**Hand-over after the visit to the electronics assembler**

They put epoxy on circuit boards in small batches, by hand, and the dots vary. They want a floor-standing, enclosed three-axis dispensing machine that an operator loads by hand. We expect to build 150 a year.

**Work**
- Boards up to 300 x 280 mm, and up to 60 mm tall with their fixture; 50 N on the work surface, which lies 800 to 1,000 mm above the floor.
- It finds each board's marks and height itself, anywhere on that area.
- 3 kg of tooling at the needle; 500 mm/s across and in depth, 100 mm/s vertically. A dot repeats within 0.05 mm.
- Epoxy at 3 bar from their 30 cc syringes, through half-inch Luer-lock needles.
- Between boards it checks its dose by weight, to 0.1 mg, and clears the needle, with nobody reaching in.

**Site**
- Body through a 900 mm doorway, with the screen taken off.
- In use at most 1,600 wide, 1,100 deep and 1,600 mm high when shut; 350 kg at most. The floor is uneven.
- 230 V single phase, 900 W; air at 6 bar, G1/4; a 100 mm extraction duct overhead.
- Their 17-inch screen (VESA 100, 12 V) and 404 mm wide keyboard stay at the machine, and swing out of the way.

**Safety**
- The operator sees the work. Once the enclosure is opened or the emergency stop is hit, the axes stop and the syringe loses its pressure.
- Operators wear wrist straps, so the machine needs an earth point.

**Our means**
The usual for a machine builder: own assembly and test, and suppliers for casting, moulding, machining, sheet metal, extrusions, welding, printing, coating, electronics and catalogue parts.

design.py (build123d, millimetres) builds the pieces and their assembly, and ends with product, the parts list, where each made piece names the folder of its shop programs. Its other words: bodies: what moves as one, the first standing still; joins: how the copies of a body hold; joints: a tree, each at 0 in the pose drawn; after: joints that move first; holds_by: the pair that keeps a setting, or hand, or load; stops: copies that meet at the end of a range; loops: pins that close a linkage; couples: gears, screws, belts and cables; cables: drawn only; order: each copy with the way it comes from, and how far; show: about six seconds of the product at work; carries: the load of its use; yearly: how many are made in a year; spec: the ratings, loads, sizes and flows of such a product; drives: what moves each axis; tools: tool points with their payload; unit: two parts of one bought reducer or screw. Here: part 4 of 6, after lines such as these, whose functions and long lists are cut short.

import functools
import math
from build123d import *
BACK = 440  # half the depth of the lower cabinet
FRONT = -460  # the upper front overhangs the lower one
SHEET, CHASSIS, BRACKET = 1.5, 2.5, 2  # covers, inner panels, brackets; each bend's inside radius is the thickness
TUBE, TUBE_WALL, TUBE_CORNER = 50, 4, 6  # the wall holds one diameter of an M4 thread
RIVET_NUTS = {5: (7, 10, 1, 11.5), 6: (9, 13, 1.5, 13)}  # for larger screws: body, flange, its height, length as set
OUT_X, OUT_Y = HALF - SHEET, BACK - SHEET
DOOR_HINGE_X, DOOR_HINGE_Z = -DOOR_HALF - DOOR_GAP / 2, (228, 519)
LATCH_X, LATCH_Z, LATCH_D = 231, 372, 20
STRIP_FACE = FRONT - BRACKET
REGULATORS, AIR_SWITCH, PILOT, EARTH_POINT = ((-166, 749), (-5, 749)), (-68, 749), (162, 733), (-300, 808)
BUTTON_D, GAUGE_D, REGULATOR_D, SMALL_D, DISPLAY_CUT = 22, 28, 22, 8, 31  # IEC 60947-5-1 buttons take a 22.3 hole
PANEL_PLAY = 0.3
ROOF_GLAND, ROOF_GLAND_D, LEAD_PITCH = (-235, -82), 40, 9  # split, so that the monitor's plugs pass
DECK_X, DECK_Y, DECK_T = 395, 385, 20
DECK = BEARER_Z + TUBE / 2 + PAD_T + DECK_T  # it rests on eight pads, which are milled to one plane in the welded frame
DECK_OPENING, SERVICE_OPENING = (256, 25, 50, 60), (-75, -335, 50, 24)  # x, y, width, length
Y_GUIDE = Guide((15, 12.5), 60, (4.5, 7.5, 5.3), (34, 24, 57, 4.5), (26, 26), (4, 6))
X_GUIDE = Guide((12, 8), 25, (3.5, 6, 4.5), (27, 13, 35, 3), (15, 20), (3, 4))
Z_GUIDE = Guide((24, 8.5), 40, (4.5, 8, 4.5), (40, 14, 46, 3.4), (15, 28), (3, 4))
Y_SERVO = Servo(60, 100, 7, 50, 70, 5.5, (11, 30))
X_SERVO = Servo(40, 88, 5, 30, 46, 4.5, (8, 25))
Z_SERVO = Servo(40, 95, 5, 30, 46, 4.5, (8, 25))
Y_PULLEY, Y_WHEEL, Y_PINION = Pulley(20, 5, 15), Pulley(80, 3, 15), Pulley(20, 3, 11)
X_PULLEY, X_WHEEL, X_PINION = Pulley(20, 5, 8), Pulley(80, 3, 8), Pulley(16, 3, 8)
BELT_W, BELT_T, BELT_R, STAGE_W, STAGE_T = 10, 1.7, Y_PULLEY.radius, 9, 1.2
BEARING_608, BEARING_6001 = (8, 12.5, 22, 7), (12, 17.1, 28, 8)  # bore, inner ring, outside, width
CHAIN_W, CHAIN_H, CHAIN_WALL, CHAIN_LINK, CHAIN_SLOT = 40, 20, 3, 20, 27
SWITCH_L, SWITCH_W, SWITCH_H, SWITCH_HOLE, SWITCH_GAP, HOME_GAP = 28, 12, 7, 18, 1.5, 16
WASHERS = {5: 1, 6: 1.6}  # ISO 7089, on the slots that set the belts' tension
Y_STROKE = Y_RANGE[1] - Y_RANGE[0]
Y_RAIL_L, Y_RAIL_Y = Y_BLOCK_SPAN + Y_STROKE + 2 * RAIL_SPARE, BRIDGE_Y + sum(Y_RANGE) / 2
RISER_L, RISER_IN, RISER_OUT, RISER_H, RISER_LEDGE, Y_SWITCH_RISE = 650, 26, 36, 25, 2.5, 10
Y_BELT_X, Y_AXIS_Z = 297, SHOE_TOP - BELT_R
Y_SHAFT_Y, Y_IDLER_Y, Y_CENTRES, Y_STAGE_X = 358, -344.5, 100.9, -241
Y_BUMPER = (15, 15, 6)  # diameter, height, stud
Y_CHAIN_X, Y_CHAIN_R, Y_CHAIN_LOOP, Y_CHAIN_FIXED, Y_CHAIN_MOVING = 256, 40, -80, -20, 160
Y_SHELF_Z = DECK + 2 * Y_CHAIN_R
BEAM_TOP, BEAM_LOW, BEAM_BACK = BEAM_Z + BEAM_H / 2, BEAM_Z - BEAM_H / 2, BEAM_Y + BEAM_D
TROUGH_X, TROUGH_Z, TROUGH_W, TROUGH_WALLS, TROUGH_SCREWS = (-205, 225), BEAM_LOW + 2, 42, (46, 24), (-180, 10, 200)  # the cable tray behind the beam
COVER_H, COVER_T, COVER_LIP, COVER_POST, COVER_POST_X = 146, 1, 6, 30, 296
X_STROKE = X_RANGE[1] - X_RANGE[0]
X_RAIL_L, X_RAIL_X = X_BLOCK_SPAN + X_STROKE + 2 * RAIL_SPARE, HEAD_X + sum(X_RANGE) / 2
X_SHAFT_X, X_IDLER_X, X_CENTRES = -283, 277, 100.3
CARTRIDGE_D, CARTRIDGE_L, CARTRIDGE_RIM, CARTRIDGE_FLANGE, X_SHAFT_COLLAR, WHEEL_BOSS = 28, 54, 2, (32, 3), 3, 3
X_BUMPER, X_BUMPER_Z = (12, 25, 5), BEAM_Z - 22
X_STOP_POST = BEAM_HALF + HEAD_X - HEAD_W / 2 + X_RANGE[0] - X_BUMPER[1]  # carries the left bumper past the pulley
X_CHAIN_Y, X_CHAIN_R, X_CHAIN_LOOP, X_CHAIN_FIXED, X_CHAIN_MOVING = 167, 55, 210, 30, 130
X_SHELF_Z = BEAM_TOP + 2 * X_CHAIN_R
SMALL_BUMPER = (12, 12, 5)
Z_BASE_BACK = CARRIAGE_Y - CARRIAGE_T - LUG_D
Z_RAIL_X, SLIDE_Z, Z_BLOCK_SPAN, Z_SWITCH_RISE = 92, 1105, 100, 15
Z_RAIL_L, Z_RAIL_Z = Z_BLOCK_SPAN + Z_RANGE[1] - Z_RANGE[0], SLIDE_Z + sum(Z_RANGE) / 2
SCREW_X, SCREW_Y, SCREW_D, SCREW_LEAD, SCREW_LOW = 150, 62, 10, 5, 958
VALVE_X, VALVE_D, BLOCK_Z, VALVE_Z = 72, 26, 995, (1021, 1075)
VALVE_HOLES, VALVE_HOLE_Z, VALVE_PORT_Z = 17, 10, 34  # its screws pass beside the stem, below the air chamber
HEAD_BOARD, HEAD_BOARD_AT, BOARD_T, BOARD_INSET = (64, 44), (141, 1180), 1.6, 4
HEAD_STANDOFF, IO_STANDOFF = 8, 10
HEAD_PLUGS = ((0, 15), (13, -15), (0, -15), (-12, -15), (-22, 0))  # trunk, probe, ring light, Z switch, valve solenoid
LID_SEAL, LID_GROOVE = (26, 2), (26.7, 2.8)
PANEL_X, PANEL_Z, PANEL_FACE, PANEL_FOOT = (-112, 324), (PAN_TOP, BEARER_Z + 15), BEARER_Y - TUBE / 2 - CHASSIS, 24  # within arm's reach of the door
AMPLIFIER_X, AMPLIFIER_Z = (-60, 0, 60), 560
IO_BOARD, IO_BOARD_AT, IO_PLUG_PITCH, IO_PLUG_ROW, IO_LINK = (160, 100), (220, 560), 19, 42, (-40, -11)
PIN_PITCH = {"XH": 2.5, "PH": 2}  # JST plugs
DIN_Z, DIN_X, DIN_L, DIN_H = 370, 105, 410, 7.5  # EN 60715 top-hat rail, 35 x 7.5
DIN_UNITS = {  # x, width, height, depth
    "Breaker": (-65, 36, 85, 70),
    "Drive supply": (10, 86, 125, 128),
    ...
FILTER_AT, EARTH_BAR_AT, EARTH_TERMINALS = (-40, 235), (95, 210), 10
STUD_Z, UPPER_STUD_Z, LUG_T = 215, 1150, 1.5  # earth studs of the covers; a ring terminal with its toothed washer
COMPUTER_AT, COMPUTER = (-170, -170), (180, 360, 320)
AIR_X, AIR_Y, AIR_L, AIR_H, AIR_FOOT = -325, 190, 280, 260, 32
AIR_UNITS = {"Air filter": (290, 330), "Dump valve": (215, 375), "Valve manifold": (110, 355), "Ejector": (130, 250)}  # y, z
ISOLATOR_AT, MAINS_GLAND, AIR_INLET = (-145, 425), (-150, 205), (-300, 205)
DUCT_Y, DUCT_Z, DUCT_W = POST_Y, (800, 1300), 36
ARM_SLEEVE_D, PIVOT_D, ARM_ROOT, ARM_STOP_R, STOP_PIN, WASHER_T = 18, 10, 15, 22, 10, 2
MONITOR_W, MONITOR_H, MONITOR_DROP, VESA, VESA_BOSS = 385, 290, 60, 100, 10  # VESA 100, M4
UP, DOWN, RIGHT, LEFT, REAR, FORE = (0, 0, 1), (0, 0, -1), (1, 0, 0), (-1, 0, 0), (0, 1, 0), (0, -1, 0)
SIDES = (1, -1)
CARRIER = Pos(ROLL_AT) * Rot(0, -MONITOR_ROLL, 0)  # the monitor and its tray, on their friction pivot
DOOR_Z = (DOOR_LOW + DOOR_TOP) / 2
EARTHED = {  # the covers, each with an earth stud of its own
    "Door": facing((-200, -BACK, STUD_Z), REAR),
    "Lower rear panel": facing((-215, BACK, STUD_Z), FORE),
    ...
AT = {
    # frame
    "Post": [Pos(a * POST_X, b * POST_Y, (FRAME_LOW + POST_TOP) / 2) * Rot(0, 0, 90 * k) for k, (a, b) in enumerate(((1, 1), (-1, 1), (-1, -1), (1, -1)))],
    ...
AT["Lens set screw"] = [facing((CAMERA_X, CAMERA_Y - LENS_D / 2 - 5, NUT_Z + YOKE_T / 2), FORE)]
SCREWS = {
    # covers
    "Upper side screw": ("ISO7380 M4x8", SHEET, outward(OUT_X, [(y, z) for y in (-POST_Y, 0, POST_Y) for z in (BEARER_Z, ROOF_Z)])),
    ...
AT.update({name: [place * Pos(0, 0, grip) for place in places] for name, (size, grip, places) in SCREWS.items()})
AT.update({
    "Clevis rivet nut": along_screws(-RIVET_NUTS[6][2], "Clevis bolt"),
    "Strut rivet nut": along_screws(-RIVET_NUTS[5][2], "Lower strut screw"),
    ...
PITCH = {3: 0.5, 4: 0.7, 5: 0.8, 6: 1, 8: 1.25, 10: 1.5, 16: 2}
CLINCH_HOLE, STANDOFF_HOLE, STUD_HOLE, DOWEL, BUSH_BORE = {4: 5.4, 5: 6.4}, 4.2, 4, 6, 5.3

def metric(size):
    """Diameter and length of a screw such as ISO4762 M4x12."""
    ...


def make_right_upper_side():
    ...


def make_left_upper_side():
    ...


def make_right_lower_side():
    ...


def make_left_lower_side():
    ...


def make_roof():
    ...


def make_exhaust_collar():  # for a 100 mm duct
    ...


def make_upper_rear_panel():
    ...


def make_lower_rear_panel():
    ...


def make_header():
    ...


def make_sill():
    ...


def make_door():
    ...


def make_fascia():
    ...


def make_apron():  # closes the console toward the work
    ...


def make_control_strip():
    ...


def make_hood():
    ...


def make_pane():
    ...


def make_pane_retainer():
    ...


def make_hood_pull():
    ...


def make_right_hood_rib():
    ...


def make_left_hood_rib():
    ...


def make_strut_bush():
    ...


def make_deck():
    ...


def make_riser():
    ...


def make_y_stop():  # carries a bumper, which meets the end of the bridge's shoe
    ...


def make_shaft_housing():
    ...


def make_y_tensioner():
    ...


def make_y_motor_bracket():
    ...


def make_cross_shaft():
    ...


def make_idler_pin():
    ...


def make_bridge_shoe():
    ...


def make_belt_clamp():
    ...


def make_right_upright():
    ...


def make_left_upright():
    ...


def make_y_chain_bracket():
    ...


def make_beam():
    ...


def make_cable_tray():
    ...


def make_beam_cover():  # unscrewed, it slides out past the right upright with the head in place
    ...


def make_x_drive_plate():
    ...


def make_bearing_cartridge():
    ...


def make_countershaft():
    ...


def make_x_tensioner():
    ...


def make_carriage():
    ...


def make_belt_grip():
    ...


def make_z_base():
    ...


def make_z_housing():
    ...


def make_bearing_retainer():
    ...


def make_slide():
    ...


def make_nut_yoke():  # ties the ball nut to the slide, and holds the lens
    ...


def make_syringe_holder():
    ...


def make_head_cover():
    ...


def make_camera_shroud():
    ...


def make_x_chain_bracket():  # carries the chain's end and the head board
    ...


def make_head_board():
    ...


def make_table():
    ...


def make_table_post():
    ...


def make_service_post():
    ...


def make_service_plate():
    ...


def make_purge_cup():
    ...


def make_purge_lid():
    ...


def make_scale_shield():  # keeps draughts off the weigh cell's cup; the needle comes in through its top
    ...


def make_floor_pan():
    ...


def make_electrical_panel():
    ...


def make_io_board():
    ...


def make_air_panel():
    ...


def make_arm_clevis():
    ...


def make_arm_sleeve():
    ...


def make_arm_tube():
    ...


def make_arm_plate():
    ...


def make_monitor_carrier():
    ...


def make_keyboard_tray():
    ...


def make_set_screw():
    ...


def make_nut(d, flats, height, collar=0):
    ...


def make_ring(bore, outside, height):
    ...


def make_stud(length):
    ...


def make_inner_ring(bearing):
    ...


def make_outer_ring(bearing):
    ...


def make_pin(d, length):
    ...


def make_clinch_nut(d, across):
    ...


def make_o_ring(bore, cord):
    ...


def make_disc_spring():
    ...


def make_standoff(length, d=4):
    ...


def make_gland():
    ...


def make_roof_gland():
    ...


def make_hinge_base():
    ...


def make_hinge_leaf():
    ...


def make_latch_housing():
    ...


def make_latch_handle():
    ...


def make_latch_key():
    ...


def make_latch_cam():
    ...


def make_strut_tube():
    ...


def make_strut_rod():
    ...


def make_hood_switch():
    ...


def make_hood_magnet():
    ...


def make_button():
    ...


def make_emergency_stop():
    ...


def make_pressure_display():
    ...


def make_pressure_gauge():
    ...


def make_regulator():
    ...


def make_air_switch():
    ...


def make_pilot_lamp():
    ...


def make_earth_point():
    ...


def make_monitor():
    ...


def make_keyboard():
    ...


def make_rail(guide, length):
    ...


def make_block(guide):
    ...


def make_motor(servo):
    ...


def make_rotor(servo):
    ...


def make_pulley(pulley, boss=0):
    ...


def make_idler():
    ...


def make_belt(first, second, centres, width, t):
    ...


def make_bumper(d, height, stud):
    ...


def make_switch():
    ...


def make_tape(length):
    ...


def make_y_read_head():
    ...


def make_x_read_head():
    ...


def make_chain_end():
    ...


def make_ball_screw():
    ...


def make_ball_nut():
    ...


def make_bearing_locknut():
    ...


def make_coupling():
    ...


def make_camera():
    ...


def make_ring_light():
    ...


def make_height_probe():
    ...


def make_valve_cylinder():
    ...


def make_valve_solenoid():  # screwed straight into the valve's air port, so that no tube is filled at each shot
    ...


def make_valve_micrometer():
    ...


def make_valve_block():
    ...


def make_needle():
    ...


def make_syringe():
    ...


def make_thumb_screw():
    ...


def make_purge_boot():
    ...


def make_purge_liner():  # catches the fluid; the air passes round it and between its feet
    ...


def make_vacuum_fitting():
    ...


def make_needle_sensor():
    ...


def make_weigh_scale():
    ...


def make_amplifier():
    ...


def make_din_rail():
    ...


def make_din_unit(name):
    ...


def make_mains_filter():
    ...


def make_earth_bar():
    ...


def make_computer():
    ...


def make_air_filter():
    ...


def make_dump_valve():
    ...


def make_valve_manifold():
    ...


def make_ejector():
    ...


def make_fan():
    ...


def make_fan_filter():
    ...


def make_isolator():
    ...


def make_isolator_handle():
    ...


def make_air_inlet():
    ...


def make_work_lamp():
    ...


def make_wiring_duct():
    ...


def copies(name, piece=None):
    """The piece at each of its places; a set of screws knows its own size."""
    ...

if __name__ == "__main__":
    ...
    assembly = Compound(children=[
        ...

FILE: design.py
        *copies("Right upper side", make_right_upper_side()),  # Right upper side
        *copies("Left upper side", make_left_upper_side()),  # Left upper side
        *copies("Right lower side", make_right_lower_side()),  # Right lower side
        *copies("Left lower side", make_left_lower_side()),  # Left lower side
        *copies("Roof", make_roof()),  # Roof
        *copies("Exhaust collar", make_exhaust_collar()),  # Exhaust collar
        *copies("Upper rear panel", make_upper_rear_panel()),  # Upper rear panel
        *copies("Lower rear panel", make_lower_rear_panel()),  # Lower rear panel
        *copies("Header", make_header()),  # Header
        *copies("Sill", make_sill()),  # Sill
        *copies("Door", make_door()),  # Door
        *copies("Corner standoff", make_standoff(-OUT_Y - FRONT - SHEET)),  # Corner standoff
        *copies("Door hinge base", make_hinge_base()),  # Door hinge base
        *copies("Door hinge leaf", make_hinge_leaf()),  # Door hinge leaf
        *copies("Door hinge nut", make_nut(4, 7, 3.2)),  # Door hinge nut
        *copies("Latch housing", make_latch_housing()),  # Latch housing
        *copies("Latch handle", make_latch_handle()),  # Latch handle
        *copies("Latch key", make_latch_key()),  # Latch key
        *copies("Latch nut", make_nut(LATCH_D, 26, 5)),  # Latch nut
        *copies("Latch cam", make_latch_cam()),  # Latch cam
        *copies("Fascia", make_fascia()),  # Fascia
        *copies("Apron", make_apron()),  # Apron
        *copies("Control strip", make_control_strip()),  # Control strip
        *copies("Apron nut", make_clinch_nut(4, 7.9)),  # Apron nut
        *copies("Strip stud", make_stud(12)),  # Strip stud
        *copies("Strip nut", make_nut(4, 7, 3.2)),  # Strip nut
        *copies("Start button", make_button()),  # Start button
        *copies("Stop button", make_button()),  # Stop button
        *copies("Emergency stop", make_emergency_stop()),  # Emergency stop
        *copies("Emergency collar", make_ring(BUTTON_D + PANEL_PLAY, 46, 1)),  # Emergency collar
        *copies("Button nut", make_nut(BUTTON_D, 25, 5)),  # Button nut
        *copies("Pressure display", make_pressure_display()),  # Pressure display
        *copies("Pressure gauge", make_pressure_gauge()),  # Pressure gauge
        *copies("Gauge nut", make_nut(GAUGE_D, 32, 5)),  # Gauge nut
        *copies("Regulator", make_regulator()),  # Regulator
        *copies("Regulator nut", make_nut(BUTTON_D, 25, 5)),  # Regulator nut
        *copies("Air switch", make_air_switch()),  # Air switch
        *copies("Pilot lamp", make_pilot_lamp()),  # Pilot lamp
        *copies("Earth point", make_earth_point()),  # Earth point
        *copies("Small panel nut", make_nut(8, 13, 4)),  # Small panel nut
        *copies("Hood", make_hood()),  # Hood
        *copies("Pane", make_pane()),  # Pane
        *copies("Pane retainer", make_pane_retainer()),  # Pane retainer
        *copies("Hood pull", make_hood_pull()),  # Hood pull
        *copies("Right hood rib", make_right_hood_rib()),  # Right hood rib
        *copies("Left hood rib", make_left_hood_rib()),  # Left hood rib
        *copies("Upper strut bush", make_strut_bush()),  # Upper strut bush
        *copies("Lower strut bush", make_strut_bush()),  # Lower strut bush
        *copies("Pane stud", make_stud(15)),  # Pane stud
        *copies("Rib spacer", make_ring(4.3, 12, BRACKET)),  # Rib spacer
        *copies("Rib nut", make_nut(4, 7, 3.2)),  # Rib nut
        *copies("Pane nut", make_nut(4, 7, 3.2)),  # Pane nut
        *copies("Hood hinge base", make_hinge_base()),  # Hood hinge base
        *copies("Hood hinge leaf", make_hinge_leaf()),  # Hood hinge leaf
        *copies("Hood hinge nut", make_nut(4, 7, 3.2)),  # Hood hinge nut
        *copies("Strut nut", make_clinch_nut(5, 8.7)),  # Strut nut
        *copies("Strut tube", make_strut_tube()),  # Strut tube
        *copies("Strut rod", make_strut_rod()),  # Strut rod
        *copies("Hood switch", make_hood_switch()),  # Hood switch
        *copies("Hood magnet", make_hood_magnet()),  # Hood magnet
        *copies("Deck", make_deck()),  # Deck
        *copies("Riser", make_riser()),  # Riser
        *copies("Y stop", make_y_stop()),  # Y stop
        *copies("Shaft housing", make_shaft_housing()),  # Shaft housing
        *copies("Y tensioner", make_y_tensioner()),  # Y tensioner
        *copies("Y motor bracket", make_y_motor_bracket()),  # Y motor bracket
        *copies("Idler", make_idler()),  # Idler
        *copies("Cross shaft", make_cross_shaft()),  # Cross shaft
        *copies("Idler pin", make_idler_pin()),  # Idler pin
        *copies("Riser dowel", make_pin(DOWEL, 20)),  # Riser dowel
        *copies("Y rail", make_rail(Y_GUIDE, Y_RAIL_L)),  # Y rail
        *copies("Y block", make_block(Y_GUIDE)),  # Y block
        *copies("Y bumper", make_bumper(*Y_BUMPER)),  # Y bumper
        *copies("Y switch", make_switch()),  # Y switch
        *copies("Y switch spacer", make_ring(3.2, 8, Y_SWITCH_RISE)),  # Y switch spacer
        *copies("Slot washer", make_ring(6.4, 12, WASHERS[6])),  # Slot washer
        *copies("Y scale", make_tape(Y_STROKE + 40)),  # Y scale
        *copies("Y read head", make_y_read_head()),  # Y read head
        *copies("Y motor", make_motor(Y_SERVO)),  # Y motor
        *copies("Y rotor", make_rotor(Y_SERVO)),  # Y rotor
        *copies("Y pinion", make_pulley(Y_PINION)),  # Y pinion
        *copies("Y wheel", make_pulley(Y_WHEEL)),  # Y wheel
        *copies("Y pulley", make_pulley(Y_PULLEY)),  # Y pulley
        *copies("Y stage belt", make_belt(Y_WHEEL.radius, Y_PINION.radius, Y_CENTRES, STAGE_W, STAGE_T)),  # Y stage belt
        *copies("Y belt", make_belt(BELT_R, BELT_R, Y_SHAFT_Y - Y_IDLER_Y, BELT_W, BELT_T)),  # Y belt
        *copies("Y bearing inner", make_inner_ring(BEARING_6001)),  # Y bearing inner
        *copies("Y bearing outer", make_outer_ring(BEARING_6001)),  # Y bearing outer
        *copies("Idler bearing inner", make_inner_ring(BEARING_608)),  # Idler bearing inner
        *copies("Idler bearing outer", make_outer_ring(BEARING_608)),  # Idler bearing outer
        *copies("Y chain end", make_chain_end()),  # Y chain end
        *copies("Bridge shoe", make_bridge_shoe()),  # Bridge shoe
        *copies("Belt clamp", make_belt_clamp()),  # Belt clamp
        *copies("Right upright", make_right_upright()),  # Right upright
        *copies("Left upright", make_left_upright()),  # Left upright
        *copies("Beam", make_beam()),  # Beam
        *copies("Beam cover", make_beam_cover()),  # Beam cover
        *copies("Y chain bracket", make_y_chain_bracket()),  # Y chain bracket
        *copies("Cable tray", make_cable_tray()),  # Cable tray
        *copies("Beam dowel", make_pin(DOWEL, 16)),  # Beam dowel
        *copies("Shoe dowel", make_pin(DOWEL, 16)),  # Shoe dowel
        *copies("Cover standoff", make_standoff(COVER_POST)),  # Cover standoff
        *copies("X drive plate", make_x_drive_plate()),  # X drive plate
        *copies("Bearing cartridge", make_bearing_cartridge()),  # Bearing cartridge
        *copies("Countershaft", make_countershaft()),  # Countershaft
        *copies("X tensioner", make_x_tensioner()),  # X tensioner
        *copies("Carriage", make_carriage()),  # Carriage
        *copies("Belt grip", make_belt_grip()),  # Belt grip
        *copies("X rail", make_rail(X_GUIDE, X_RAIL_L)),  # X rail
        *copies("X block", make_block(X_GUIDE)),  # X block
        *copies("X tensioner washer", make_ring(5.3, 10, WASHERS[5])),  # X tensioner washer
        *copies("X motor nut", make_nut(4, 7, 3.2)),  # X motor nut
        *copies("X bumper", make_bumper(*X_BUMPER)),  # X bumper
        *copies("X stop post", make_standoff(X_STOP_POST, X_BUMPER[2])),  # X stop post
        *copies("X switch", make_switch()),  # X switch
        *copies("X scale", make_tape(X_STROKE + 30)),  # X scale
        *copies("X read head", make_x_read_head()),  # X read head
        *copies("X motor", make_motor(X_SERVO)),  # X motor
        *copies("X rotor", make_rotor(X_SERVO)),  # X rotor
        *copies("X pinion", make_pulley(X_PINION)),  # X pinion
        *copies("X wheel", make_pulley(X_WHEEL, WHEEL_BOSS)),  # X wheel
        *copies("X pulley", make_pulley(X_PULLEY)),  # X pulley
        *copies("X stage belt", make_belt(X_WHEEL.radius, X_PINION.radius, X_CENTRES, STAGE_W, STAGE_T)),  # X stage belt
        *copies("X belt", make_belt(BELT_R, BELT_R, X_IDLER_X - X_SHAFT_X, BELT_W, BELT_T)),  # X belt
        *copies("X bearing inner", make_inner_ring(BEARING_608)),  # X bearing inner
        *copies("X bearing outer", make_outer_ring(BEARING_608)),  # X bearing outer
        *copies("X chain end", make_chain_end()),  # X chain end
        *copies("Z base", make_z_base()),  # Z base
        *copies("Z housing", make_z_housing()),  # Z housing
        *copies("Slide", make_slide()),  # Slide
        *copies("Nut yoke", make_nut_yoke()),  # Nut yoke
        *copies("Bearing retainer", make_bearing_retainer()),  # Bearing retainer
        *copies("Z base dowel", make_pin(DOWEL, 16)),  # Z base dowel
        *copies("Z rail", make_rail(Z_GUIDE, Z_RAIL_L)),  # Z rail
        *copies("Z block", make_block(Z_GUIDE)),  # Z block
        *copies("Z bumper", make_bumper(*SMALL_BUMPER)),  # Z bumper
        *copies("Z switch", make_switch()),  # Z switch
        *copies("Z switch spacer", make_ring(3.2, 8, Z_SWITCH_RISE)),  # Z switch spacer
        *copies("Z bearing inner", make_inner_ring(BEARING_608)),  # Z bearing inner
        *copies("Z bearing outer", make_outer_ring(BEARING_608)),  # Z bearing outer
        *copies("Ball screw", make_ball_screw()),  # Ball screw
        *copies("Ball nut", make_ball_nut()),  # Ball nut
        *copies("Bearing locknut", make_bearing_locknut()),  # Bearing locknut
        *copies("Coupling", make_coupling()),  # Coupling
        *copies("Z motor", make_motor(Z_SERVO)),  # Z motor
        *copies("Z rotor", make_rotor(Z_SERVO)),  # Z rotor
        *copies("Lens set screw", make_set_screw()),  # Lens set screw
        *copies("Head cover", make_head_cover()),  # Head cover
        *copies("Camera shroud", make_camera_shroud()),  # Camera shroud
        *copies("X chain bracket", make_x_chain_bracket()),  # X chain bracket
        *copies("Syringe holder", make_syringe_holder()),  # Syringe holder
        *copies("Head board", make_head_board()),  # Head board
        *copies("Head standoff", make_ring(3, STANDOFF_HOLE, HEAD_STANDOFF)),  # Head standoff
        *copies("Camera", make_camera()),  # Camera
        *copies("Ring light", make_ring_light()),  # Ring light
        *copies("Height probe", make_height_probe()),  # Height probe
        *copies("Valve cylinder", make_valve_cylinder()),  # Valve cylinder
        *copies("Valve micrometer", make_valve_micrometer()),  # Valve micrometer
        *copies("Valve block", make_valve_block()),  # Valve block
        *copies("Valve solenoid", make_valve_solenoid()),  # Valve solenoid
        *copies("Needle", make_needle()),  # Needle
        *copies("Syringe", make_syringe()),  # Syringe
        *copies("Thumb screw", make_thumb_screw()),  # Thumb screw
        *copies("Table", make_table()),  # Table
        *copies("Table post", make_table_post()),  # Table post
        *copies("Service plate", make_service_plate()),  # Service plate
        *copies("Service post", make_service_post()),  # Service post
        *copies("Purge cup", make_purge_cup()),  # Purge cup
        *copies("Purge lid", make_purge_lid()),  # Purge lid
        *copies("Scale shield", make_scale_shield()),  # Scale shield
        *copies("Purge boot", make_purge_boot()),  # Purge boot
        *copies("Purge liner", make_purge_liner()),  # Purge liner
        *copies("Lid seal", make_o_ring(*LID_SEAL)),  # Lid seal
        *copies("Vacuum fitting", make_vacuum_fitting()),  # Vacuum fitting
        *copies("Needle sensor", make_needle_sensor()),  # Needle sensor
        *copies("Weigh scale", make_weigh_scale()),  # Weigh scale
        *copies("Floor pan", make_floor_pan()),  # Floor pan
        *copies("Electrical panel", make_electrical_panel()),  # Electrical panel
        *copies("Air panel", make_air_panel()),  # Air panel
        *copies("IO board", make_io_board()),  # IO board
        *copies("IO standoff", make_ring(3, STANDOFF_HOLE, IO_STANDOFF)),  # IO standoff
        *copies("Amplifier", make_amplifier()),  # Amplifier
        *copies("DIN rail", make_din_rail()),  # DIN rail
        *copies("Breaker", make_din_unit("Breaker")),  # Breaker
        *copies("Drive supply", make_din_unit("Drive supply")),  # Drive supply
        *copies("Control supply", make_din_unit("Control supply")),  # Control supply
        *copies("Contactor", make_din_unit("Contactor")),  # Contactor
        *copies("Safety relay", make_din_unit("Safety relay")),  # Safety relay
        *copies("Terminal row", make_din_unit("Terminal row")),  # Terminal row
        *copies("Mains filter", make_mains_filter()),  # Mains filter
        *copies("Earth bar", make_earth_bar()),  # Earth bar
        *copies("Earth stud", make_stud(10)),  # Earth stud
        *copies("Earth lug", make_ring(4.3, 9, LUG_T)),  # Earth lug
        *copies("Earth nut", make_nut(4, 7, 3.2)),  # Earth nut
        *copies("Panel nut", make_clinch_nut(4, 7.9)),  # Panel nut
        *copies("Floor nut", make_clinch_nut(4, 7.9)),  # Floor nut
        *copies("Air panel nut", make_clinch_nut(4, 7.9)),  # Air panel nut
        *copies("Y chain nut", make_clinch_nut(4, 7.9)),  # Y chain nut
        *copies("X chain nut", make_clinch_nut(4, 7.9)),  # X chain nut
        *copies("Computer", make_computer()),  # Computer
        *copies("Air filter", make_air_filter()),  # Air filter
        *copies("Dump valve", make_dump_valve()),  # Dump valve
        *copies("Valve manifold", make_valve_manifold()),  # Valve manifold
        *copies("Ejector", make_ejector()),  # Ejector
        *copies("Fan", make_fan()),  # Fan
        *copies("Fan filter", make_fan_filter()),  # Fan filter
        *copies("Isolator", make_isolator()),  # Isolator
        *copies("Isolator handle", make_isolator_handle()),  # Isolator handle
        *copies("Gland", make_gland()),  # Gland
        *copies("Roof gland", make_roof_gland()),  # Roof gland
        *copies("Roof gland nut", make_nut(ROOF_GLAND_D, 46, 6)),  # Roof gland nut
        *copies("Air inlet", make_air_inlet()),  # Air inlet
        *copies("Gland nut", make_nut(16, 22, 5)),  # Gland nut
        *copies("Work lamp", make_work_lamp()),  # Work lamp
        *copies("Wiring duct", make_wiring_duct()),  # Wiring duct
        *copies("Arm clevis", make_arm_clevis()),  # Arm clevis
        *copies("Arm sleeve", make_arm_sleeve()),  # Arm sleeve
        *copies("Arm tube", make_arm_tube()),  # Arm tube
        *copies("Arm plate", make_arm_plate()),  # Arm plate
        *copies("Monitor carrier", make_monitor_carrier()),  # Monitor carrier
        *copies("Keyboard tray", make_keyboard_tray()),  # Keyboard tray
        *copies("Arm washer", make_ring(10.5, 20, WASHER_T)),  # Arm washer
        *copies("Arm spring", make_disc_spring()),  # Arm spring
        *copies("Arm nut", make_nut(10, 16, 8.4, 3)),  # Arm nut
        *copies("Arm stop pin", make_pin(STOP_PIN, 45)),  # Arm stop pin
        *copies("Friction disc", make_ring(10.5, 54, WASHER_T)),  # Friction disc
        *copies("Roll washer", make_ring(10.5, 20, WASHER_T)),  # Roll washer
        *copies("Spring seat", make_ring(10.5, 20, WASHER_T)),  # Spring seat
        *copies("Roll spring", make_disc_spring()),  # Roll spring
        *copies("Roll nut", make_nut(10, 16, 8.4, 3)),  # Roll nut
        *copies("Monitor", make_monitor()),  # Monitor
        *copies("Keyboard", make_keyboard()),  # Keyboard
        *copies("Upper side screw"),  # Upper side screw
        *copies("Lower side screw"),  # Lower side screw
        *copies("Corner screw"),  # Corner screw
        *copies("Front screw"),  # Front screw
        *copies("Header screw"),  # Header screw
        *copies("Sill screw"),  # Sill screw
        *copies("Roof screw"),  # Roof screw
        *copies("Upper rear screw"),  # Upper rear screw
        *copies("Lower rear screw"),  # Lower rear screw
        *copies("Fascia screw"),  # Fascia screw
        *copies("Lip screw"),  # Lip screw
        *copies("Apron screw"),  # Apron screw
        *copies("Door post screw"),  # Door post screw
        *copies("Door leaf screw"),  # Door leaf screw
        *copies("Cam screw"),  # Cam screw
        *copies("Hood post screw"),  # Hood post screw
        *copies("Hood leaf screw"),  # Hood leaf screw
        *copies("Rib screw"),  # Rib screw
        *copies("Pane screw"),  # Pane screw
        *copies("Pull screw"),  # Pull screw
        *copies("Upper strut screw"),  # Upper strut screw
        *copies("Lower strut screw"),  # Lower strut screw
        *copies("Hood switch screw"),  # Hood switch screw
        *copies("Hood magnet screw"),  # Hood magnet screw
        *copies("Deck bolt"),  # Deck bolt
        *copies("Riser bolt"),  # Riser bolt
        *copies("Y rail screw"),  # Y rail screw

        *copies("Y switch screw"),  # Y switch screw
        *copies("Y stop bolt"),  # Y stop bolt
        *copies("Y hub screw"),  # Y hub screw
        *copies("Pinion screw"),  # Pinion screw
        *copies("Y jack screw"),  # Y jack screw
        *copies("Housing bolt"),  # Housing bolt
        *copies("Tensioner bolt"),  # Tensioner bolt
        *copies("Motor bracket bolt"),  # Motor bracket bolt
        *copies("Y motor screw"),  # Y motor screw
        *copies("Y idler screw"),  # Y idler screw
        *copies("Y chain fixed screw"),  # Y chain fixed screw
        *copies("Y chain moving screw"),  # Y chain moving screw
        *copies("Shoe screw"),  # Shoe screw
        *copies("Upright bolt"),  # Upright bolt
        *copies("Beam bolt"),  # Beam bolt
        *copies("Y clamp screw"),  # Y clamp screw
        *copies("Y head screw"),  # Y head screw
        *copies("Y bracket screw"),  # Y bracket screw
        *copies("Cover screw"),  # Cover screw
        *copies("Tray screw"),  # Tray screw
        *copies("X rail screw"),  # X rail screw
        *copies("X switch screw"),  # X switch screw
        *copies("Drive plate screw"),  # Drive plate screw
        *copies("X motor screw"),  # X motor screw
        *copies("X idler screw"),  # X idler screw
        *copies("X tensioner screw"),  # X tensioner screw
        *copies("X jack screw"),  # X jack screw
        *copies("X hub screw"),  # X hub screw
        *copies("X chain fixed screw"),  # X chain fixed screw
        *copies("X chain moving screw"),  # X chain moving screw
        *copies("Carriage screw"),  # Carriage screw
        *copies("Grip screw"),  # Grip screw
        *copies("X clamp screw"),  # X clamp screw
        *copies("X head screw"),  # X head screw
        *copies("Z base screw"),  # Z base screw
        *copies("Z rail screw"),  # Z rail screw
        *copies("Z switch screw"),  # Z switch screw
        *copies("Z housing screw"),  # Z housing screw
        *copies("Retainer screw"),  # Retainer screw
        *copies("Z motor screw"),  # Z motor screw
        *copies("Coupling screw"),  # Coupling screw
        *copies("Slide screw"),  # Slide screw
        *copies("Yoke screw"),  # Yoke screw
        *copies("Ball nut screw"),  # Ball nut screw
        *copies("Holder screw"),  # Holder screw
        *copies("Valve screw"),  # Valve screw
        *copies("Probe screw"),  # Probe screw
        *copies("Shroud screw"),  # Shroud screw
        *copies("Head cover screw"),  # Head cover screw
        *copies("X bracket screw"),  # X bracket screw
        *copies("Head board screw"),  # Head board screw
        *copies("Table bolt"),  # Table bolt
        *copies("Service bolt"),  # Service bolt
        *copies("Scale screw"),  # Scale screw
        *copies("Floor screw"),  # Floor screw
        *copies("Panel screw"),  # Panel screw
        *copies("Panel foot screw"),  # Panel foot screw
        *copies("Amplifier screw"),  # Amplifier screw
        *copies("IO board screw"),  # IO board screw
        *copies("DIN screw"),  # DIN screw
        *copies("Filter screw"),  # Filter screw
        *copies("Earth screw"),  # Earth screw
        *copies("Frame earth screw"),  # Frame earth screw
        *copies("Bonding screw"),  # Bonding screw
        *copies("Computer screw"),  # Computer screw
        *copies("Air panel screw"),  # Air panel screw
        *copies("Air unit screw"),  # Air unit screw
        *copies("Fan screw"),  # Fan screw
        *copies("Isolator screw"),  # Isolator screw
        *copies("Lamp screw"),  # Lamp screw
        *copies("Duct screw"),  # Duct screw
        *copies("Clevis bolt"),  # Clevis bolt
        *copies("Arm bolt"),  # Arm bolt
        *copies("Roll bolt"),  # Roll bolt
        *copies("Roll stop screw"),  # Roll stop screw
        *copies("Monitor screw"),  # Monitor screw
    ])


# ---------------------------------------------------------------- product

S235, DC01, DX51D, C45, SS304 = "mild steel S235", "steel DC01", "galvanised steel DX51D", "steel C45", "stainless steel 304"
AL6061, AL5052, ACETAL = "aluminium 6061-T6", "aluminium 5052-H32", "acetal (POM)"
WHITE, FRAME_GREY, MID_GREY, DARK_GREY, ARM_GREY = "#f6f6f0 paint", "#b9b7ad paint", "#858385 paint", "#38383c paint", "#9ea3ad paint"
BLACK, GREY_PLASTIC, BLACK_ANODISED, ALUMINIUM, STEEL = "black plastic", "#c4c6c8 plastic", "#23232a aluminium", "aluminium", "steel"


def made(folder, material, finish):
    return {"folder": folder, "material": material, "finish": finish}


def bought(name, finish=None, grams=None, **more):
    return {"bought": name, **({"finish": finish} if finish else {}), **({"grams": grams} if grams else {}), **more}


def male(d, pitch, start, end):
    return {"male": True, "d": d, "pitch": pitch, "from": [0, 0, start], "to": [0, 0, end]}


def female(d, start, end, pitch=None):
    return {"male": False, "d": d, "pitch": pitch or PITCH[d], "from": list(start), "to": list(end)}


def panel_thread(d, pitch, height):
    return female(d, (0, 0, 0), (0, 0, height), pitch)


def rivet_thread(d):
    return [female(d, (0, 0, -TUBE_WALL - 1), (0, 0, -RIVET_NUTS[d][3]))]


def standoff_threads(length, d=4):
    return [male(d, PITCH[d], 0, -6), female(d, (0, 0, length), (0, 0, length - 9))]


def block_threads(guide):
    return [female(guide.thread, (u, v, guide.block_h), (u, v, guide.block_h - guide.thread_depth)) for u, v in guide.block_holes()]


def clamp_thread(d, hub, point):
    x, y, z = point
    return female(d, point, (x, -round(math.sqrt((hub / 2) ** 2 - x ** 2), 1), z))


def hub_thread(pulley):
    return [clamp_thread(4, pulley.hub, pulley.screw)]


def tapped_for(piece, screws, depth):
    size, _, places = SCREWS[screws]
    own = [AT[piece][0].inverse() * place for place in places[: len(places) // len(AT[piece])]]
    return [female(metric(size)[0], place.position, (place * Pos(0, 0, -depth)).position) for place in own]


def every(*names):
    """The copies of these pieces; a name with a number stands for that copy alone."""
    return [copy for name in names for copy in ([name] if name not in AT else [f"{name}-{k + 1}" for k in range(len(AT[name]))])]


def place_of(copy):
    name, _, number = copy.rpartition("-")
    return AT[name][int(number) - 1]


def first(*names):
    return {"put": every(*names)}


def put(way, travel, *names):
    return {"put": every(*names), "from": list(way), "travel": travel}


def axial(travel, *names):
    """Steps for copies that go in along their own z axis, one step for each direction; a negative travel comes from behind."""
    ways = {}
    for copy in every(*names):
        way = ((place_of(copy) * Pos(0, 0, math.copysign(1, travel))).position - place_of(copy).position).normalized()
        ways.setdefault(tuple(round(v, 4) + 0 for v in way), []).append(copy)
    return [put(way, abs(travel), *copies) for way, copies in ways.items()]


def drive(*names):
    """Steps for these sets of screws."""
    return [step for name in names for step in axial(metric(SCREWS[name if name in SCREWS else name.rpartition("-")[0]][0])[1] + 2, name)]


def singly(*names):
    """Steps for screws that go in one by one."""
    return drive(*every(*names))


def led(name, *moves):
    """A step whose way, from the place outward, has several straight moves."""
    return {"put": every(name), "path": [list(move) for move in moves]}


def each_led(name, *moves):
    return [led(copy, *moves) for copy in every(name)]


def aside(name, way, travel, *steps):
    """A group that is built on the bench, and then brought in."""
    return [{"group": name, "steps": list(steps)}, {"put": ["@" + name], "from": list(way), "travel": travel}]


def wound(*names):
    return {"put": every(*names), "in_place": "wound"}


def numbered(name, *numbers):
    return [f"{name}-{k}" for k in numbers]


def joined(how, piece, *others):
    return [[copy, piece, how] for copy in every(*others)]


def paired(how, some, others):
    return [[a, b, how] for a, b in zip(some, others)]


def earthed(cover):
    """A cover, and its earth stud with lug and nut."""
    k = list(EARTHED).index(cover) + 1
    return [first(cover), *axial(-12, f"Earth stud-{k}"), *axial(12, f"Earth lug-{k}"), *axial(12, f"Earth nut-{k}")]


def idler_steps(k, bracket, screw):
    way = axial(1, f"Idler-{k}")[0]["from"]
    wheel = aside(f"idler {k}", way, 15, first(f"Idler-{k}"), *axial(-15, f"Idler bearing inner-{k}", f"Idler bearing outer-{k}"), *axial(-15, f"Idler pin-{k}"))
    return [first(bracket), *wheel, *drive(screw)]


def upright_steps(k, upright, way):
    pins, bolts = (numbered(name, 2 * k - 1, 2 * k) for name in ("Shoe dowel", "Upright bolt"))
    return aside(upright.lower(), way, 65, first(upright), put(DOWN, 12, *pins), put(DOWN, 12, f"Bridge shoe-{k}"), put(DOWN, 18, *bolts))


def housing_steps(k, way):
    """A housing takes its bearing on the bench, and then goes on the cross shaft's end."""
    return aside(f"housing {k}", way, 12, first(f"Shaft housing-{k}"), *axial(-12, f"Y bearing inner-{k}", f"Y bearing outer-{k}"))


FRAME_STEPS = [
    first("Post"),  # in the welding jig
    put(RIGHT, 60, "Base side rail-1", "Deck side rail-1", "Roof side rail-1"),
    put(LEFT, 60, "Base side rail-2", "Deck side rail-2", "Roof side rail-2", "Arm rail"),
    put(REAR, 60, "Base cross rail-1", "Mid cross rail-1", "Roof cross rail-1"),
    put(FORE, 60, "Base cross rail-2", "Mid cross rail-2"),
    put(UP, 60, "Deck bearer", "Roof cross rail-2"),
    put(FORE, 60, "Jamb"),
    put(DOWN, 20, "Foot plate"), put(UP, 20, "Deck pad"),
    *[step for k in range(1, 5) for step in aside(f"foot {k}", DOWN, 50, first(f"Levelling foot-{k}"), put(UP, 65, f"Foot nut-{k}"))],
    *axial(16, "Clevis rivet nut", "Strut rivet nut"), *axial(5, *numbered("Earth lug", 11, 12, 13, 14, 15)), *singly("Frame earth screw"),
]
CABINET_STEPS = [
    {"group": "floor", "steps": [first("Floor pan"), put(DOWN, 5, "Floor nut")]},
    led("@floor", (0, 0, 22), (820, 0, 0)), *drive("Floor screw"),
    {"group": "electrics", "steps": [
        first("Electrical panel"), put(REAR, 12, "IO standoff", "Panel nut"), put(FORE, 20, "DIN rail", "Amplifier", "Mains filter", "Earth bar", "IO board"),
        *drive("DIN screw", "Amplifier screw", "Filter screw", "Earth screw", "IO board screw"), put(FORE, 20, *DIN_UNITS)]},
    led("@electrics", (0, -25, 0), (0, 0, 1300)), *drive("Panel screw", "Panel foot screw"),
    led("Computer", (0, 0, 10), (-400, 0, 0)), *drive("Computer screw"),
    {"group": "air", "steps": [first("Air panel"), put(LEFT, 5, "Air panel nut"), put(RIGHT, 20, *AIR_UNITS), *drive("Air unit screw")]},
    led("@air", (0, 0, 10), (-200, 0, 0)), *drive("Air panel screw"),
    put(REAR, 20, "Work lamp"), *drive("Lamp screw"),
]
Y_STEPS = [
    put(RIGHT, 820, "Deck"), *drive(*numbered("Deck bolt", 1, 2, 3, 4)),
    *[led(f"Deck bolt-{k}", (0, 0, 42), (math.copysign(40, k - 6.5), 0, 0)) for k in (5, 6, 7, 8)],
    put(UP, 5, "Earth lug-16"), *drive("Bonding screw-1"),
    *aside("apron", UP, 100, first("Apron"), put(DOWN, 5, "Apron nut")), *drive("Apron screw"),
    put(UP, 15, "Riser dowel"), put(UP, 15, "Riser"), *drive("Riser bolt"),
    put(UP, 20, "Y rail"), *drive("Y rail screw"), put(REAR, 270, "Y block"),
    *[step for k in range(1, 5) for step in aside(f"Y stop {k}", UP, 30, first(f"Y stop-{k}"), *axial(12, f"Y bumper-{k}"))], *drive("Y stop bolt"),
    put(UP, 15, "Y switch spacer", "Y scale"), put(UP, 15, "Y switch"), *drive("Y switch screw"),
    {"group": "cross shaft", "steps": [
        first("Cross shaft"), put(LEFT, 95, "Y wheel"), put(RIGHT, 40, "Y pulley-1"), put(LEFT, 40, "Y pulley-2"), *drive("Y hub screw"), *housing_steps(1, RIGHT)]},
    led("@cross shaft", (0, 0, 100), (0, -60, 0), (800, 0, 0)), *drive("Housing bolt-1", "Housing bolt-2"),
    *aside("Y drive", UP, 100,
           first("Y motor", "Y rotor"), put(LEFT, 28, "Y pinion"), *drive("Pinion screw-1"), put(LEFT, 35, "Y motor bracket"), *drive("Y motor screw")),
    put(UP, 5, "Slot washer-5", "Slot washer-6"), *drive("Motor bracket bolt"),
    wound("Y stage belt"), *housing_steps(2, LEFT), *drive("Housing bolt-3", "Housing bolt-4"),  # the endless belt goes over the shaft's free end
    *[step for k in (1, 2) for step in aside(f"Y tensioner {k}", UP, 100, *idler_steps(k, f"Y tensioner-{k}", f"Y idler screw-{k}"), *drive(f"Y jack screw-{k}"))],
    *[put(UP, 5, washer) for washer in numbered("Slot washer", 1, 2, 3, 4)], *singly("Tensioner bolt"),
    put(LEFT, 20, "Wiring duct"), *each_led("Duct screw", (-45, 0, 0), (0, 60, 0)),
]
UNDER_BEAM = (0, 0, 20), (0, -150, 0), (0, 0, 600)
X_STEPS = [
    {"group": "bridge", "steps": [
        first("Beam"), *axial(12, "Beam dowel"), put(FORE, 15, "X rail"), *drive("X rail screw"), put(RIGHT, 225, "X block"),
        put(DOWN, 10, "X switch", "X scale"), *drive("X switch screw"), put(REAR, 10, "Cable tray"), *drive("Tray screw"),
        *aside("cartridge", REAR, 80,
               first("Bearing cartridge"), put(FORE, 10, "X bearing inner-1", "X bearing outer-1"), put(REAR, 10, "X bearing inner-2", "X bearing outer-2"), put(FORE, 90, "Countershaft")),
        *aside("X drive", REAR, 110,
               first("X drive plate"),
               *aside("X motor", FORE, 35, first("X motor", "X rotor"), put(REAR, 25, "X pinion"), *drive("Pinion screw-2")), *drive("X motor screw"), put(REAR, 8, "X motor nut")),
        *drive("Drive plate screw"),
        *aside("X belt", FORE, 40,  # the belt is laid round pulley and idler in a jig, and its ends are clamped
               first("X pulley", "X tensioner"), *idler_steps(3, "X tensioner", "X idler screw")[1:], wound("X belt"), put(DOWN, 5, "Belt grip"), put(UP, 10, "Belt clamp-3"), *drive("X clamp screw")),
        *drive("X hub screw-2"), put(REAR, 40, "X tensioner washer"), *axial(42, "X tensioner screw"),
        *upright_steps(1, "Right upright", RIGHT), *upright_steps(2, "Left upright", LEFT), *drive("Beam bolt", "X jack screw"),
        put(RIGHT, 8, "X stop post"), *axial(10, "X bumper")]},
    led("@bridge", (0, 0, 60), (800, 0, 0)), *drive("Shoe screw"), put(REAR, 30, "X wheel"), *drive("X hub screw-1"), wound("X stage belt"),
    wound("Y belt"), *[led(name, *UNDER_BEAM) for name in ("Belt clamp-1", "Belt clamp-2", "Y clamp screw")],
    put(RIGHT, 20, "Y read head"), *aside("Y chain bracket", LEFT, 20, first("Y chain bracket"), put(DOWN, 5, "Y chain nut")), *drive("Y head screw", "Y bracket screw"),
    put(UP, 20, "Y chain end-1"), led("Y chain end-2", *UNDER_BEAM), *drive("Y chain fixed screw", "Y chain moving screw"),
    *aside("carriage", FORE, 40, first("Carriage"), put(REAR, 10, "X read head"), *drive("X head screw"), put(FORE, 12, "Z base dowel")),
    *drive("Carriage screw", "Grip screw"), put(FORE, 10, "Cover standoff"),
]
Z_STEPS = [
    *aside("Z unit", FORE, 30,
           first("Z base"), put(FORE, 15, "Z rail"), *drive("Z rail screw"), put(UP, 105, "Z block"), put(FORE, 12, "Z bumper", "Z switch spacer"), put(FORE, 12, "Z switch"), *drive("Z switch screw"),
           *aside("thrust block", FORE, 20,
                  first("Z housing"), put(DOWN, 18, "Z bearing inner-2", "Z bearing outer-2"), put(DOWN, 10, "Z bearing inner-1", "Z bearing outer-1"),
                  put(DOWN, 10, "Bearing retainer"), *drive("Retainer screw")),
           *drive("Z housing screw"),
           *aside("slide", FORE, 60, first("Slide"), put(FORE, 25, "Nut yoke", "Syringe holder"), *drive("Yoke screw", "Holder screw")),
           *drive("Slide screw"), put(DOWN, 160, "Ball screw", "Ball nut"), *drive("Ball nut screw"),
           put(UP, 50, "Bearing locknut"), put(UP, 40, "Coupling"), put(UP, 30, "Z motor", "Z rotor"), *drive("Z motor screw"), *axial(25, "Coupling screw")),
    *drive("Z base screw"),
    *aside("head bracket", REAR, 20, first("X chain bracket"), put(DOWN, 5, "X chain nut"), put(FORE, 10, "Head standoff"), put(REAR, 10, "Head board"), *drive("Head board screw")),
    *drive("X bracket screw"), put(UP, 20, "X chain end"), *drive("X chain fixed screw", "X chain moving screw"),
    put(UP, 70, "Camera"), put(DOWN, 15, "Ring light"), *axial(14, "Lens set screw"), put(FORE, 70, "Height probe"), *drive("Probe screw"),
    put(DOWN, 60, "Valve cylinder", "Valve micrometer", "Valve block"), *drive("Valve screw"), put(LEFT, 10, "Valve solenoid"),
    put(DOWN, 10, "Needle"), put(UP, 100, "Syringe"), put(FORE, 10, "Thumb screw"),
    put(FORE, 50, "Camera shroud"), *drive("Shroud screw"), put(FORE, 110, "Head cover"), *drive("Head cover screw"),
    led("Beam cover", (0, -2.5, 0), (720, 0, 0)), *drive("Cover screw"),
]
TABLE_STEPS = [
    put(UP, 20, "Table post", "Service post"), put(FORE, 200, "Table"), *drive("Table bolt"), put(REAR, 5, "Earth lug-17"), *drive("Bonding screw-2"),
    *aside("service plate", UP, 30,
           first("Service plate"), put(UP, 15, "Purge cup"), wound("Lid seal"), put(DOWN, 26, "Vacuum fitting"), put(UP, 20, "Purge liner"),
           *aside("purge lid", UP, 20, first("Purge lid"), put(UP, 10, "Purge boot")), put(UP, 15, "Needle sensor")),
    *drive("Service bolt"), put(UP, 15, "Weigh scale"), *drive("Scale screw"), put(UP, 12, "Scale shield"),
]
COVER_STEPS = [
    *aside("right side", RIGHT, 150, *earthed("Right lower side")), *aside("left side", LEFT, 150, *earthed("Left lower side")), *drive("Lower side screw", "Front screw"),
    put(FORE, 50, "Header", "Sill"), *drive("Header screw", "Sill screw"),
    *aside("console", FORE, 90,
           *earthed("Fascia"),
           *aside("control strip", FORE, 15, first("Control strip"), put(FORE, 15, "Strip stud")), put(REAR, 12, "Strip nut"),
           put(FORE, 2, "Emergency collar"), put(FORE, 52, "Start button", "Stop button", "Emergency stop", "Pressure display", "Pressure gauge", "Air switch", "Pilot lamp", "Earth point"),
           put(REAR, 50, "Button nut", "Gauge nut", "Small panel nut"), put(REAR, 35, "Regulator"), put(FORE, 32, "Regulator nut")),
    *singly("Fascia screw"), *drive("Lip screw"),
    *aside("roof", UP, 30, *earthed("Roof"), put(UP, 10, "Exhaust collar"), put(UP, 12, "Roof gland"), put(DOWN, 10, "Roof gland nut")), *drive("Roof screw"),
    *aside("hood", UP, 560,
           *earthed("Hood"), put(FORE, 18, "Pane stud"), put(REAR, 20, "Pane"), put(REAR, 15, "Pane retainer", "Rib spacer"),
           *[step for k, rib in ((1, "Right hood rib"), (2, "Left hood rib")) for step in aside(rib.lower(), REAR, 15, first(rib), *axial(5, f"Strut nut-{k}"))],
           *drive("Rib screw"), put(DOWN, 8, "Rib nut"), *drive("Pane screw"), put(REAR, 10, "Pane nut"), put(FORE, 10, "Hood pull"), *drive("Pull screw"), put(DOWN, 10, "Hood magnet"), *drive("Hood magnet screw"),
           put(UP, 10, "Hood hinge base", "Hood hinge leaf"), *drive("Hood leaf screw"), put(DOWN, 8, "Hood hinge nut"), *axial(20, "Upper strut bush"),
           put(RIGHT, 15, "Strut tube-1", "Strut rod-1"), put(LEFT, 15, "Strut tube-2", "Strut rod-2"), *drive("Upper strut screw"), *axial(-18, "Lower strut bush")),
    *drive("Hood post screw"), *[led(f"Lower strut screw-{k + 1}", (-40 * s, 0, 0), (0, 130, 0), (-800 * s, 0, 0)) for k, s in enumerate(SIDES)],
    *[step for name, out in (("Hood switch", 2), ("Hood switch screw", 12)) for step in each_led(name, (-out, 0, 0), (0, 0, -100), (120, 0, 0))],
    {"group": "door", "steps": [
        *earthed("Door"), put(FORE, 10, "Door hinge base", "Door hinge leaf"), *drive("Door leaf screw"), put(REAR, 8, "Door hinge nut"),
        put(FORE, 60, "Latch housing", "Latch handle", "Latch key"), put(REAR, 56, "Latch nut"), put(REAR, 10, "Latch cam"), *drive("Cam screw")]},
    {**put(FORE, 100, "@door"), "turn": {"at": [-DOOR_HINGE_X, -BACK, DOOR_Z], "axis": list(UP), "angle": 30}}, *drive("Door post screw"),  # its cam is hooked behind the jamb first
    put(FORE, 10, "Corner standoff"), *aside("right top", RIGHT, 50, *earthed("Right upper side")), *aside("left top", LEFT, 50, *earthed("Left upper side")),
    *drive("Upper side screw", "Corner screw"),
    *aside("rear panel", REAR, 70,
           *earthed("Lower rear panel"), put(FORE, 10, "Fan", "Isolator"), put(REAR, 25, "Fan filter", "Isolator handle", "Gland", "Air inlet"),
           *drive("Fan screw", "Isolator screw"), put(FORE, 25, "Gland nut")),
    *aside("rear top", REAR, 20, *earthed("Upper rear panel")), *drive("Lower rear screw", "Upper rear screw"),
    put(LEFT, 20, "Arm clevis"), *drive("Clevis bolt"),
]
ARM_STEPS = [
    *aside("arm", LEFT, 60, first("Arm tube"), put(UP, 110, "Arm sleeve"), put(FORE, 10, "Arm plate")),
    put(LEFT, 50, "Arm washer"), *drive("Arm bolt"), *[put(DOWN, 25, copy) for copy in every("Arm spring", "Arm nut")], put(UP, 48, "Arm stop pin"), *drive("Roll stop screw"),
    *aside("monitor", FORE, 35,
           first("Monitor carrier"), put(UP, 10, "Keyboard tray"), *drive("Roll bolt"), put(REAR, 35, "Friction disc"), *axial(20, "Keyboard"), put(FORE, 15, "Monitor"), *drive("Monitor screw")),
    *[put(REAR, 25, copy) for copy in every("Roll washer", "Spring seat", "Roll spring", "Roll nut")],
]


# ---------------------------------------------------------------- cables and air lines

BLACK_CABLE, GREY_CABLE, WHITE_WIRE, RED_WIRE, BLUE_WIRE, EARTH_WIRE = "black rubber", "#77797c plastic", "white plastic", "#b3261e plastic", "#27408b plastic", "#7fae2e plastic"
ORANGE_CABLE, GREEN_CABLE, AIR_TUBE = "#c9601a plastic", "#2f7d4a plastic", "#2b3fa8 plastic"
LANE, LANES, LAYERS, STRAND = 4.8, 7, (-2.5, 2.5), 13  # the cables lie side by side in the chains, in two layers in the Y chain
UPPER_LOOM, LOWER_LOOM, UNDER_DECK, BEHIND_STRIP, BEHIND_PANEL, UNDER_ROOF = 460, 283, 735, -399, 260, 1300  # where the looms run
IN_TRAY = TROUGH_Z + SHEET + 3


def to_x(x, bend=None):
    return x, None, None, bend


def to_y(y, bend=None):
    return None, y, None, bend


def to_z(z, bend=None):
    return None, None, z, bend


def cable(d, finish, *way):
    """A cable along straight legs with round corners. A body's name says what carries the corners that follow."""
    body, turns = "frame", []
    for leg in way:
        if isinstance(leg, str):
            body = leg
        else:
            x, y, z, bend = (*leg, None)[:4]
            point = Vector(*(new if new is not None else old for new, old in zip((x, y, z), turns[-1][1] if turns else (0, 0, 0))))
            if not turns or (point - turns[-1][1]).length > 0.01:
                turns.append((body, point, bend or 3.2 * d))
    ways = [(b[1] - a[1]).normalized() for a, b in zip(turns, turns[1:])]
    through = [(*turns[0][:2], ways[0])]
    for (body, point, bend), before, after in zip(turns[1:], ways, ways[1:]):
        reach = bend * math.tan(math.radians(before.get_angle(after)) / 2)
        through += [(body, point - before * reach, before), (body, point + after * reach, after)]
    through.append((*turns[-1][:2], ways[-1]))
    through = [this for this, following in zip(through, through[1:]) if (this[1] - following[1]).length > 0.5] + through[-1:]
    return {"d": d, "finish": finish, "through": [[body, [round(v, 1) for v in point], [round(v, 3) for v in way]] for body, point, way in through]}


def ahead(distance):
    """The y of a plane so far before the electrical panel."""
    return PANEL_FACE - distance


def terminal(name, end, offset=0):
    """A point on the top (1) or the bottom (-1) of a unit on the rail."""
    x, _, height, _ = DIN_UNITS[name]
    return x + offset, TERMINAL_Y, DIN_Z + end * height / 2


def socket_of(k, use):
    """A socket of the Y (0), X (1) or Z (2) amplifier."""
    return AMPLIFIER_X[k] - 10, ahead(100), AMPLIFIER_Z + {"torque off": 52, "command": 38, "encoder": 0, "motor": -28, "supply": -42, "logic": -54}[use]


def plug(k, edge=1, pin=0, series="XH"):
    """The k-th plug along the IO board's upper (1) or lower (-1) edge, or a pin beside its middle."""
    return IO_BOARD_AT[0] + IO_PLUG_PITCH * (k - 3) + PIN_PITCH[series] / 2 * pin, PANEL_FACE - IO_STANDOFF + CHASSIS - BOARD_T, IO_BOARD_AT[1] + edge * IO_PLUG_ROW


def head_plug(k):
    return HEAD_BOARD_AT[0] + HEAD_PLUGS[k][0], Z_BASE_BACK + HEAD_STANDOFF + BOARD_T, HEAD_BOARD_AT[1] - HEAD_PLUGS[k][1]


def port(k, z=440):
    """A socket at the back of the computer."""
    return COMPUTER_AT[0] + 20 * (k - 3), COMPUTER_AT[1] + COMPUTER[1] / 2, z


def air_port(name, along, end):
    """A port on the top (1) or the bottom (-1) of a unit on the air panel."""
    y, z = AIR_UNITS[name]
    return AIR_X + 10, y + along, z + end * {"Valve manifold": 22, "Dump valve": 20, "Ejector": 9}[name]


def into(point, y):
    """The last legs to a socket that looks forward or back, from the plane at y."""
    return to_y(y), to_x(point[0]), to_z(point[2]), point


def onto(point):
    """The last legs to a terminal that looks up or down."""
    return (point[0], point[1], None), point


def link(d, finish, start, end, z):
    """A wire from terminal to terminal, along the loom at z."""
    return cable(d, finish, start, to_z(z), *onto(end))


def from_strip(at, length, level, offset=0):
    """From the back of a control, under the deck and down to a level."""
    start = (at[0] + offset, STRIP_FACE + length, at[1])
    drop = (to_y(BEHIND_STRIP), to_z(UNDER_DECK)) if at[1] > DECK - DECK_T else ()
    return start, *drop, to_y(-300), to_z(level)


def behind_deck(x, y, z):
    """Round an end of the electrical panel, under the deck and up behind it to z; at the right the wiring duct leads on to the roof."""
    return to_x(x), to_y(BEHIND_PANEL), to_z(UNDER_DECK), to_y(y), to_z(z)


def y_loop(layer=0):
    """The Y chain's bend, from its lower to its upper run."""
    radius = Y_CHAIN_R - layer
    return to_y(Y_CHAIN_LOOP - radius, radius), "bridge", to_z(Y_SHELF_Z + CHAIN_H / 2 - layer, radius)


def x_loop():
    return to_x(X_CHAIN_LOOP + X_CHAIN_R, X_CHAIN_R), "carriage", to_z(X_SHELF_Z + CHAIN_H / 2, X_CHAIN_R)


def y_chain(k, behind):
    """Lane k: up through the deck, round the Y chain and on to y behind the beam."""
    layer = LAYERS[k // LANES]
    return to_z(650 + 4 * k), to_x(Y_CHAIN_X + LANE * (k % LANES - 3)), to_y(DECK_OPENING[1] + 4 * layer), to_z(DECK + CHAIN_H / 2 + layer), *y_loop(layer), to_y(behind)


def both_chains(k, end):
    """Lane k of the Y chain, the tray and the X chain, and on to x beside the head."""
    tray = to_z(IN_TRAY), to_x(X_CHAIN_FIXED - 20 - LANE * k), to_z(BEAM_TOP + CHAIN_H / 2)
    return *y_chain(k, BEAM_BACK + TROUGH_W - 7 - LANE * k), *tray, to_y(X_CHAIN_Y + LANE * (3 - k)), *x_loop(), to_x(end)


def to_head_board(k, y):
    """Back over the Z base to y, and down to a plug of the head board."""
    return "carriage", to_y(y), to_z(head_plug(k)[2]), to_x(head_plug(k)[0]), head_plug(k)


def on_carrier(*points):
    return [(CARRIER * Pos(point)).position for point in points]


def over_the_roof(k, port_at, *end):
    """From the computer up the duct, out through hole k of the roof's gland, over the edge and round a loop behind the arm."""
    y = ROOF_GLAND[1] + LEAD_PITCH * k
    duct = port_at, to_y(60), to_z(684 + 7 * k), *behind_deck(336 + 7 * k, DUCT_Y + 8, UNDER_ROOF + 15), to_x(288 + 7 * k), to_y(100 - 7 * k)
    loop = (-410, y - 60, 1420, 80), (-505 + 3 * k, y - 60, 1270, 120), (-450 + 3 * k, y - 70, 1100, 35)
    return *duct, to_x(ROOF_GLAND[0]), to_y(y), to_z(1436, 38), *loop, "monitor", *end


def into_monitor(x):
    (inlet,) = on_carrier((x, -26, MONITOR_INLET))
    return (inlet.X, inlet.Y, 1120, 30), inlet


TERMINAL_Y, ISOLATOR_Y, MONITOR_INLET, SWITCH_Z = ahead(DIN_H + 15), OUT_Y - 34, -MONITOR_DROP - 95, SWITCH_H / 2
X_SOCKET, Y_SOCKET, Z_SOCKET = X_SHAFT_X + X_SERVO.side / 2 + 5, Y_AXIS_Z + Y_SERVO.side / 2 + 5, SCREW_X - Z_SERVO.side / 2 - 5
EARTH = [(EARTH_BAR_AT[0] + 10 * k - 5 * (EARTH_TERMINALS - 1), ahead(11), EARTH_BAR_AT[1]) for k in range(EARTH_TERMINALS)]
LUG = dict(zip((*EARTHED, "mid rail", "front post", "roof rail", "right post", "left post", "deck", "table"), (tuple((place * Pos(0, 4, LUG_T)).position) for place in AT["Earth lug"])))
(FILTER_Y, FILTER_Z), (DUMP_Y, DUMP_Z) = AIR_UNITS["Air filter"], AIR_UNITS["Dump valve"]
MOTOR_AND_ENCODER = ((5, ORANGE_CABLE, "motor", 14), (4, GREEN_CABLE, "encoder", 0))
LINK_PLUG = (IO_BOARD_AT[0] + IO_LINK[0], plug(0)[1], IO_BOARD_AT[1] + IO_LINK[1])
SOLENOID_TOP = VALVE_Z[0] + VALVE_PORT_Z + 36

MAINS = [
    cable(8, BLACK_CABLE, (MAINS_GLAND[0], BACK + 60, MAINS_GLAND[1]), to_y(ISOLATOR_Y), to_z(ISOLATOR_AT[1] - 25)),
    cable(6, BLACK_CABLE, (ISOLATOR_AT[0], ISOLATOR_Y, ISOLATOR_AT[1] + 25), to_z(UPPER_LOOM + 10), to_y(TERMINAL_Y), *onto(terminal("Breaker", 1))),
    cable(6, BLACK_CABLE, terminal("Breaker", -1), to_z(FILTER_AT[1] + 26)),
    link(6, BLACK_CABLE, (FILTER_AT[0] + 25, TERMINAL_Y, FILTER_AT[1] + 26), terminal("Terminal row", -1, 36), LOWER_LOOM - 2),
    link(6, BLACK_CABLE, terminal("Terminal row", -1, 24), terminal("Contactor", -1), LOWER_LOOM + 16),
    link(6, BLACK_CABLE, terminal("Contactor", 1, -12), terminal("Drive supply", 1, 30), UPPER_LOOM - 6),
    link(5, BLACK_CABLE, terminal("Terminal row", -1, 12), terminal("Control supply", -1), LOWER_LOOM + 8),
    cable(6, BLACK_CABLE, terminal("Terminal row", -1), to_z(LOWER_LOOM - 20), *into(port(4, 210), 60)),
]
BONDS = [
    cable(3, EARTH_WIRE, (ISOLATOR_AT[0] + 15, ISOLATOR_Y, ISOLATOR_AT[1] - 25), to_z(185), *into(EARTH[0], ahead(31))),
    cable(3, EARTH_WIRE, EARTH[1], to_y(ahead(36)), to_z(180), to_x(LUG["Lower rear panel"][0]), *into(LUG["Lower rear panel"], 350)),
    cable(3, EARTH_WIRE, EARTH[2], to_y(ahead(42)), to_z(176), to_x(-280), to_y(LUG["Left lower side"][1]), to_z(LUG["Left lower side"][2]), LUG["Left lower side"]),
    cable(3, EARTH_WIRE, EARTH[3], to_y(ahead(51)), to_z(186), to_y(-360), to_x(LUG["Door"][0]), to_z(300), to_y(-400), "door", to_z(LUG["Door"][2]), LUG["Door"]),
    cable(3, EARTH_WIRE, EARTH[4], to_y(ahead(60)), to_z(190), to_x(-140), *into(LUG["mid rail"], 330)),
    cable(3, EARTH_WIRE, *from_strip(EARTH_POINT, 18, 640), *into(EARTH[5], -15)),
    cable(3, EARTH_WIRE, EARTH[6], to_y(ahead(46)), *onto(terminal("Terminal row", -1, -24))),
    cable(3, EARTH_WIRE, EARTH[7], to_y(ahead(56)), to_x(340), to_y(LUG["Right lower side"][1]), LUG["Right lower side"]),
    cable(3, EARTH_WIRE, LUG["Fascia"], to_y(-300), to_z(636), *into(EARTH[8], -20)),
    cable(3, EARTH_WIRE, LUG["deck"], to_z(DECK + 22), to_x(DECK_OPENING[0] - 11), to_y(DECK_OPENING[1] + 23), to_z(620), *into(EARTH[9], -10)),
    cable(3, EARTH_WIRE, LUG["table"], *onto(LUG["deck"])),
    cable(3, EARTH_WIRE, LUG["Roof"], to_z(LUG["roof rail"][2]), to_x(LUG["roof rail"][0]), LUG["roof rail"]),
    cable(3, EARTH_WIRE, LUG["Upper rear panel"], *into(LUG["roof rail"], 350)),
    *[cable(3, EARTH_WIRE, LUG[cover], to_x(LUG[post][0]), to_z(LUG[post][2]), LUG[post]) for cover, post in (("Right upper side", "right post"), ("Left upper side", "left post"))],
    cable(3, WHITE_WIRE, LUG["front post"], (290, None, None, 40), (LUG["Hood"][0], None, 1345), to_y(-290), "hood", to_y(LUG["Hood"][1]), LUG["Hood"]),
]
DRIVE_POWER = [cable(5, RED_WIRE, terminal("Drive supply", 1, 12 * k - 32), to_z(UPPER_LOOM - 4), *into(socket_of(k, "supply"), ahead(164 - 6 * k))) for k in range(3)]
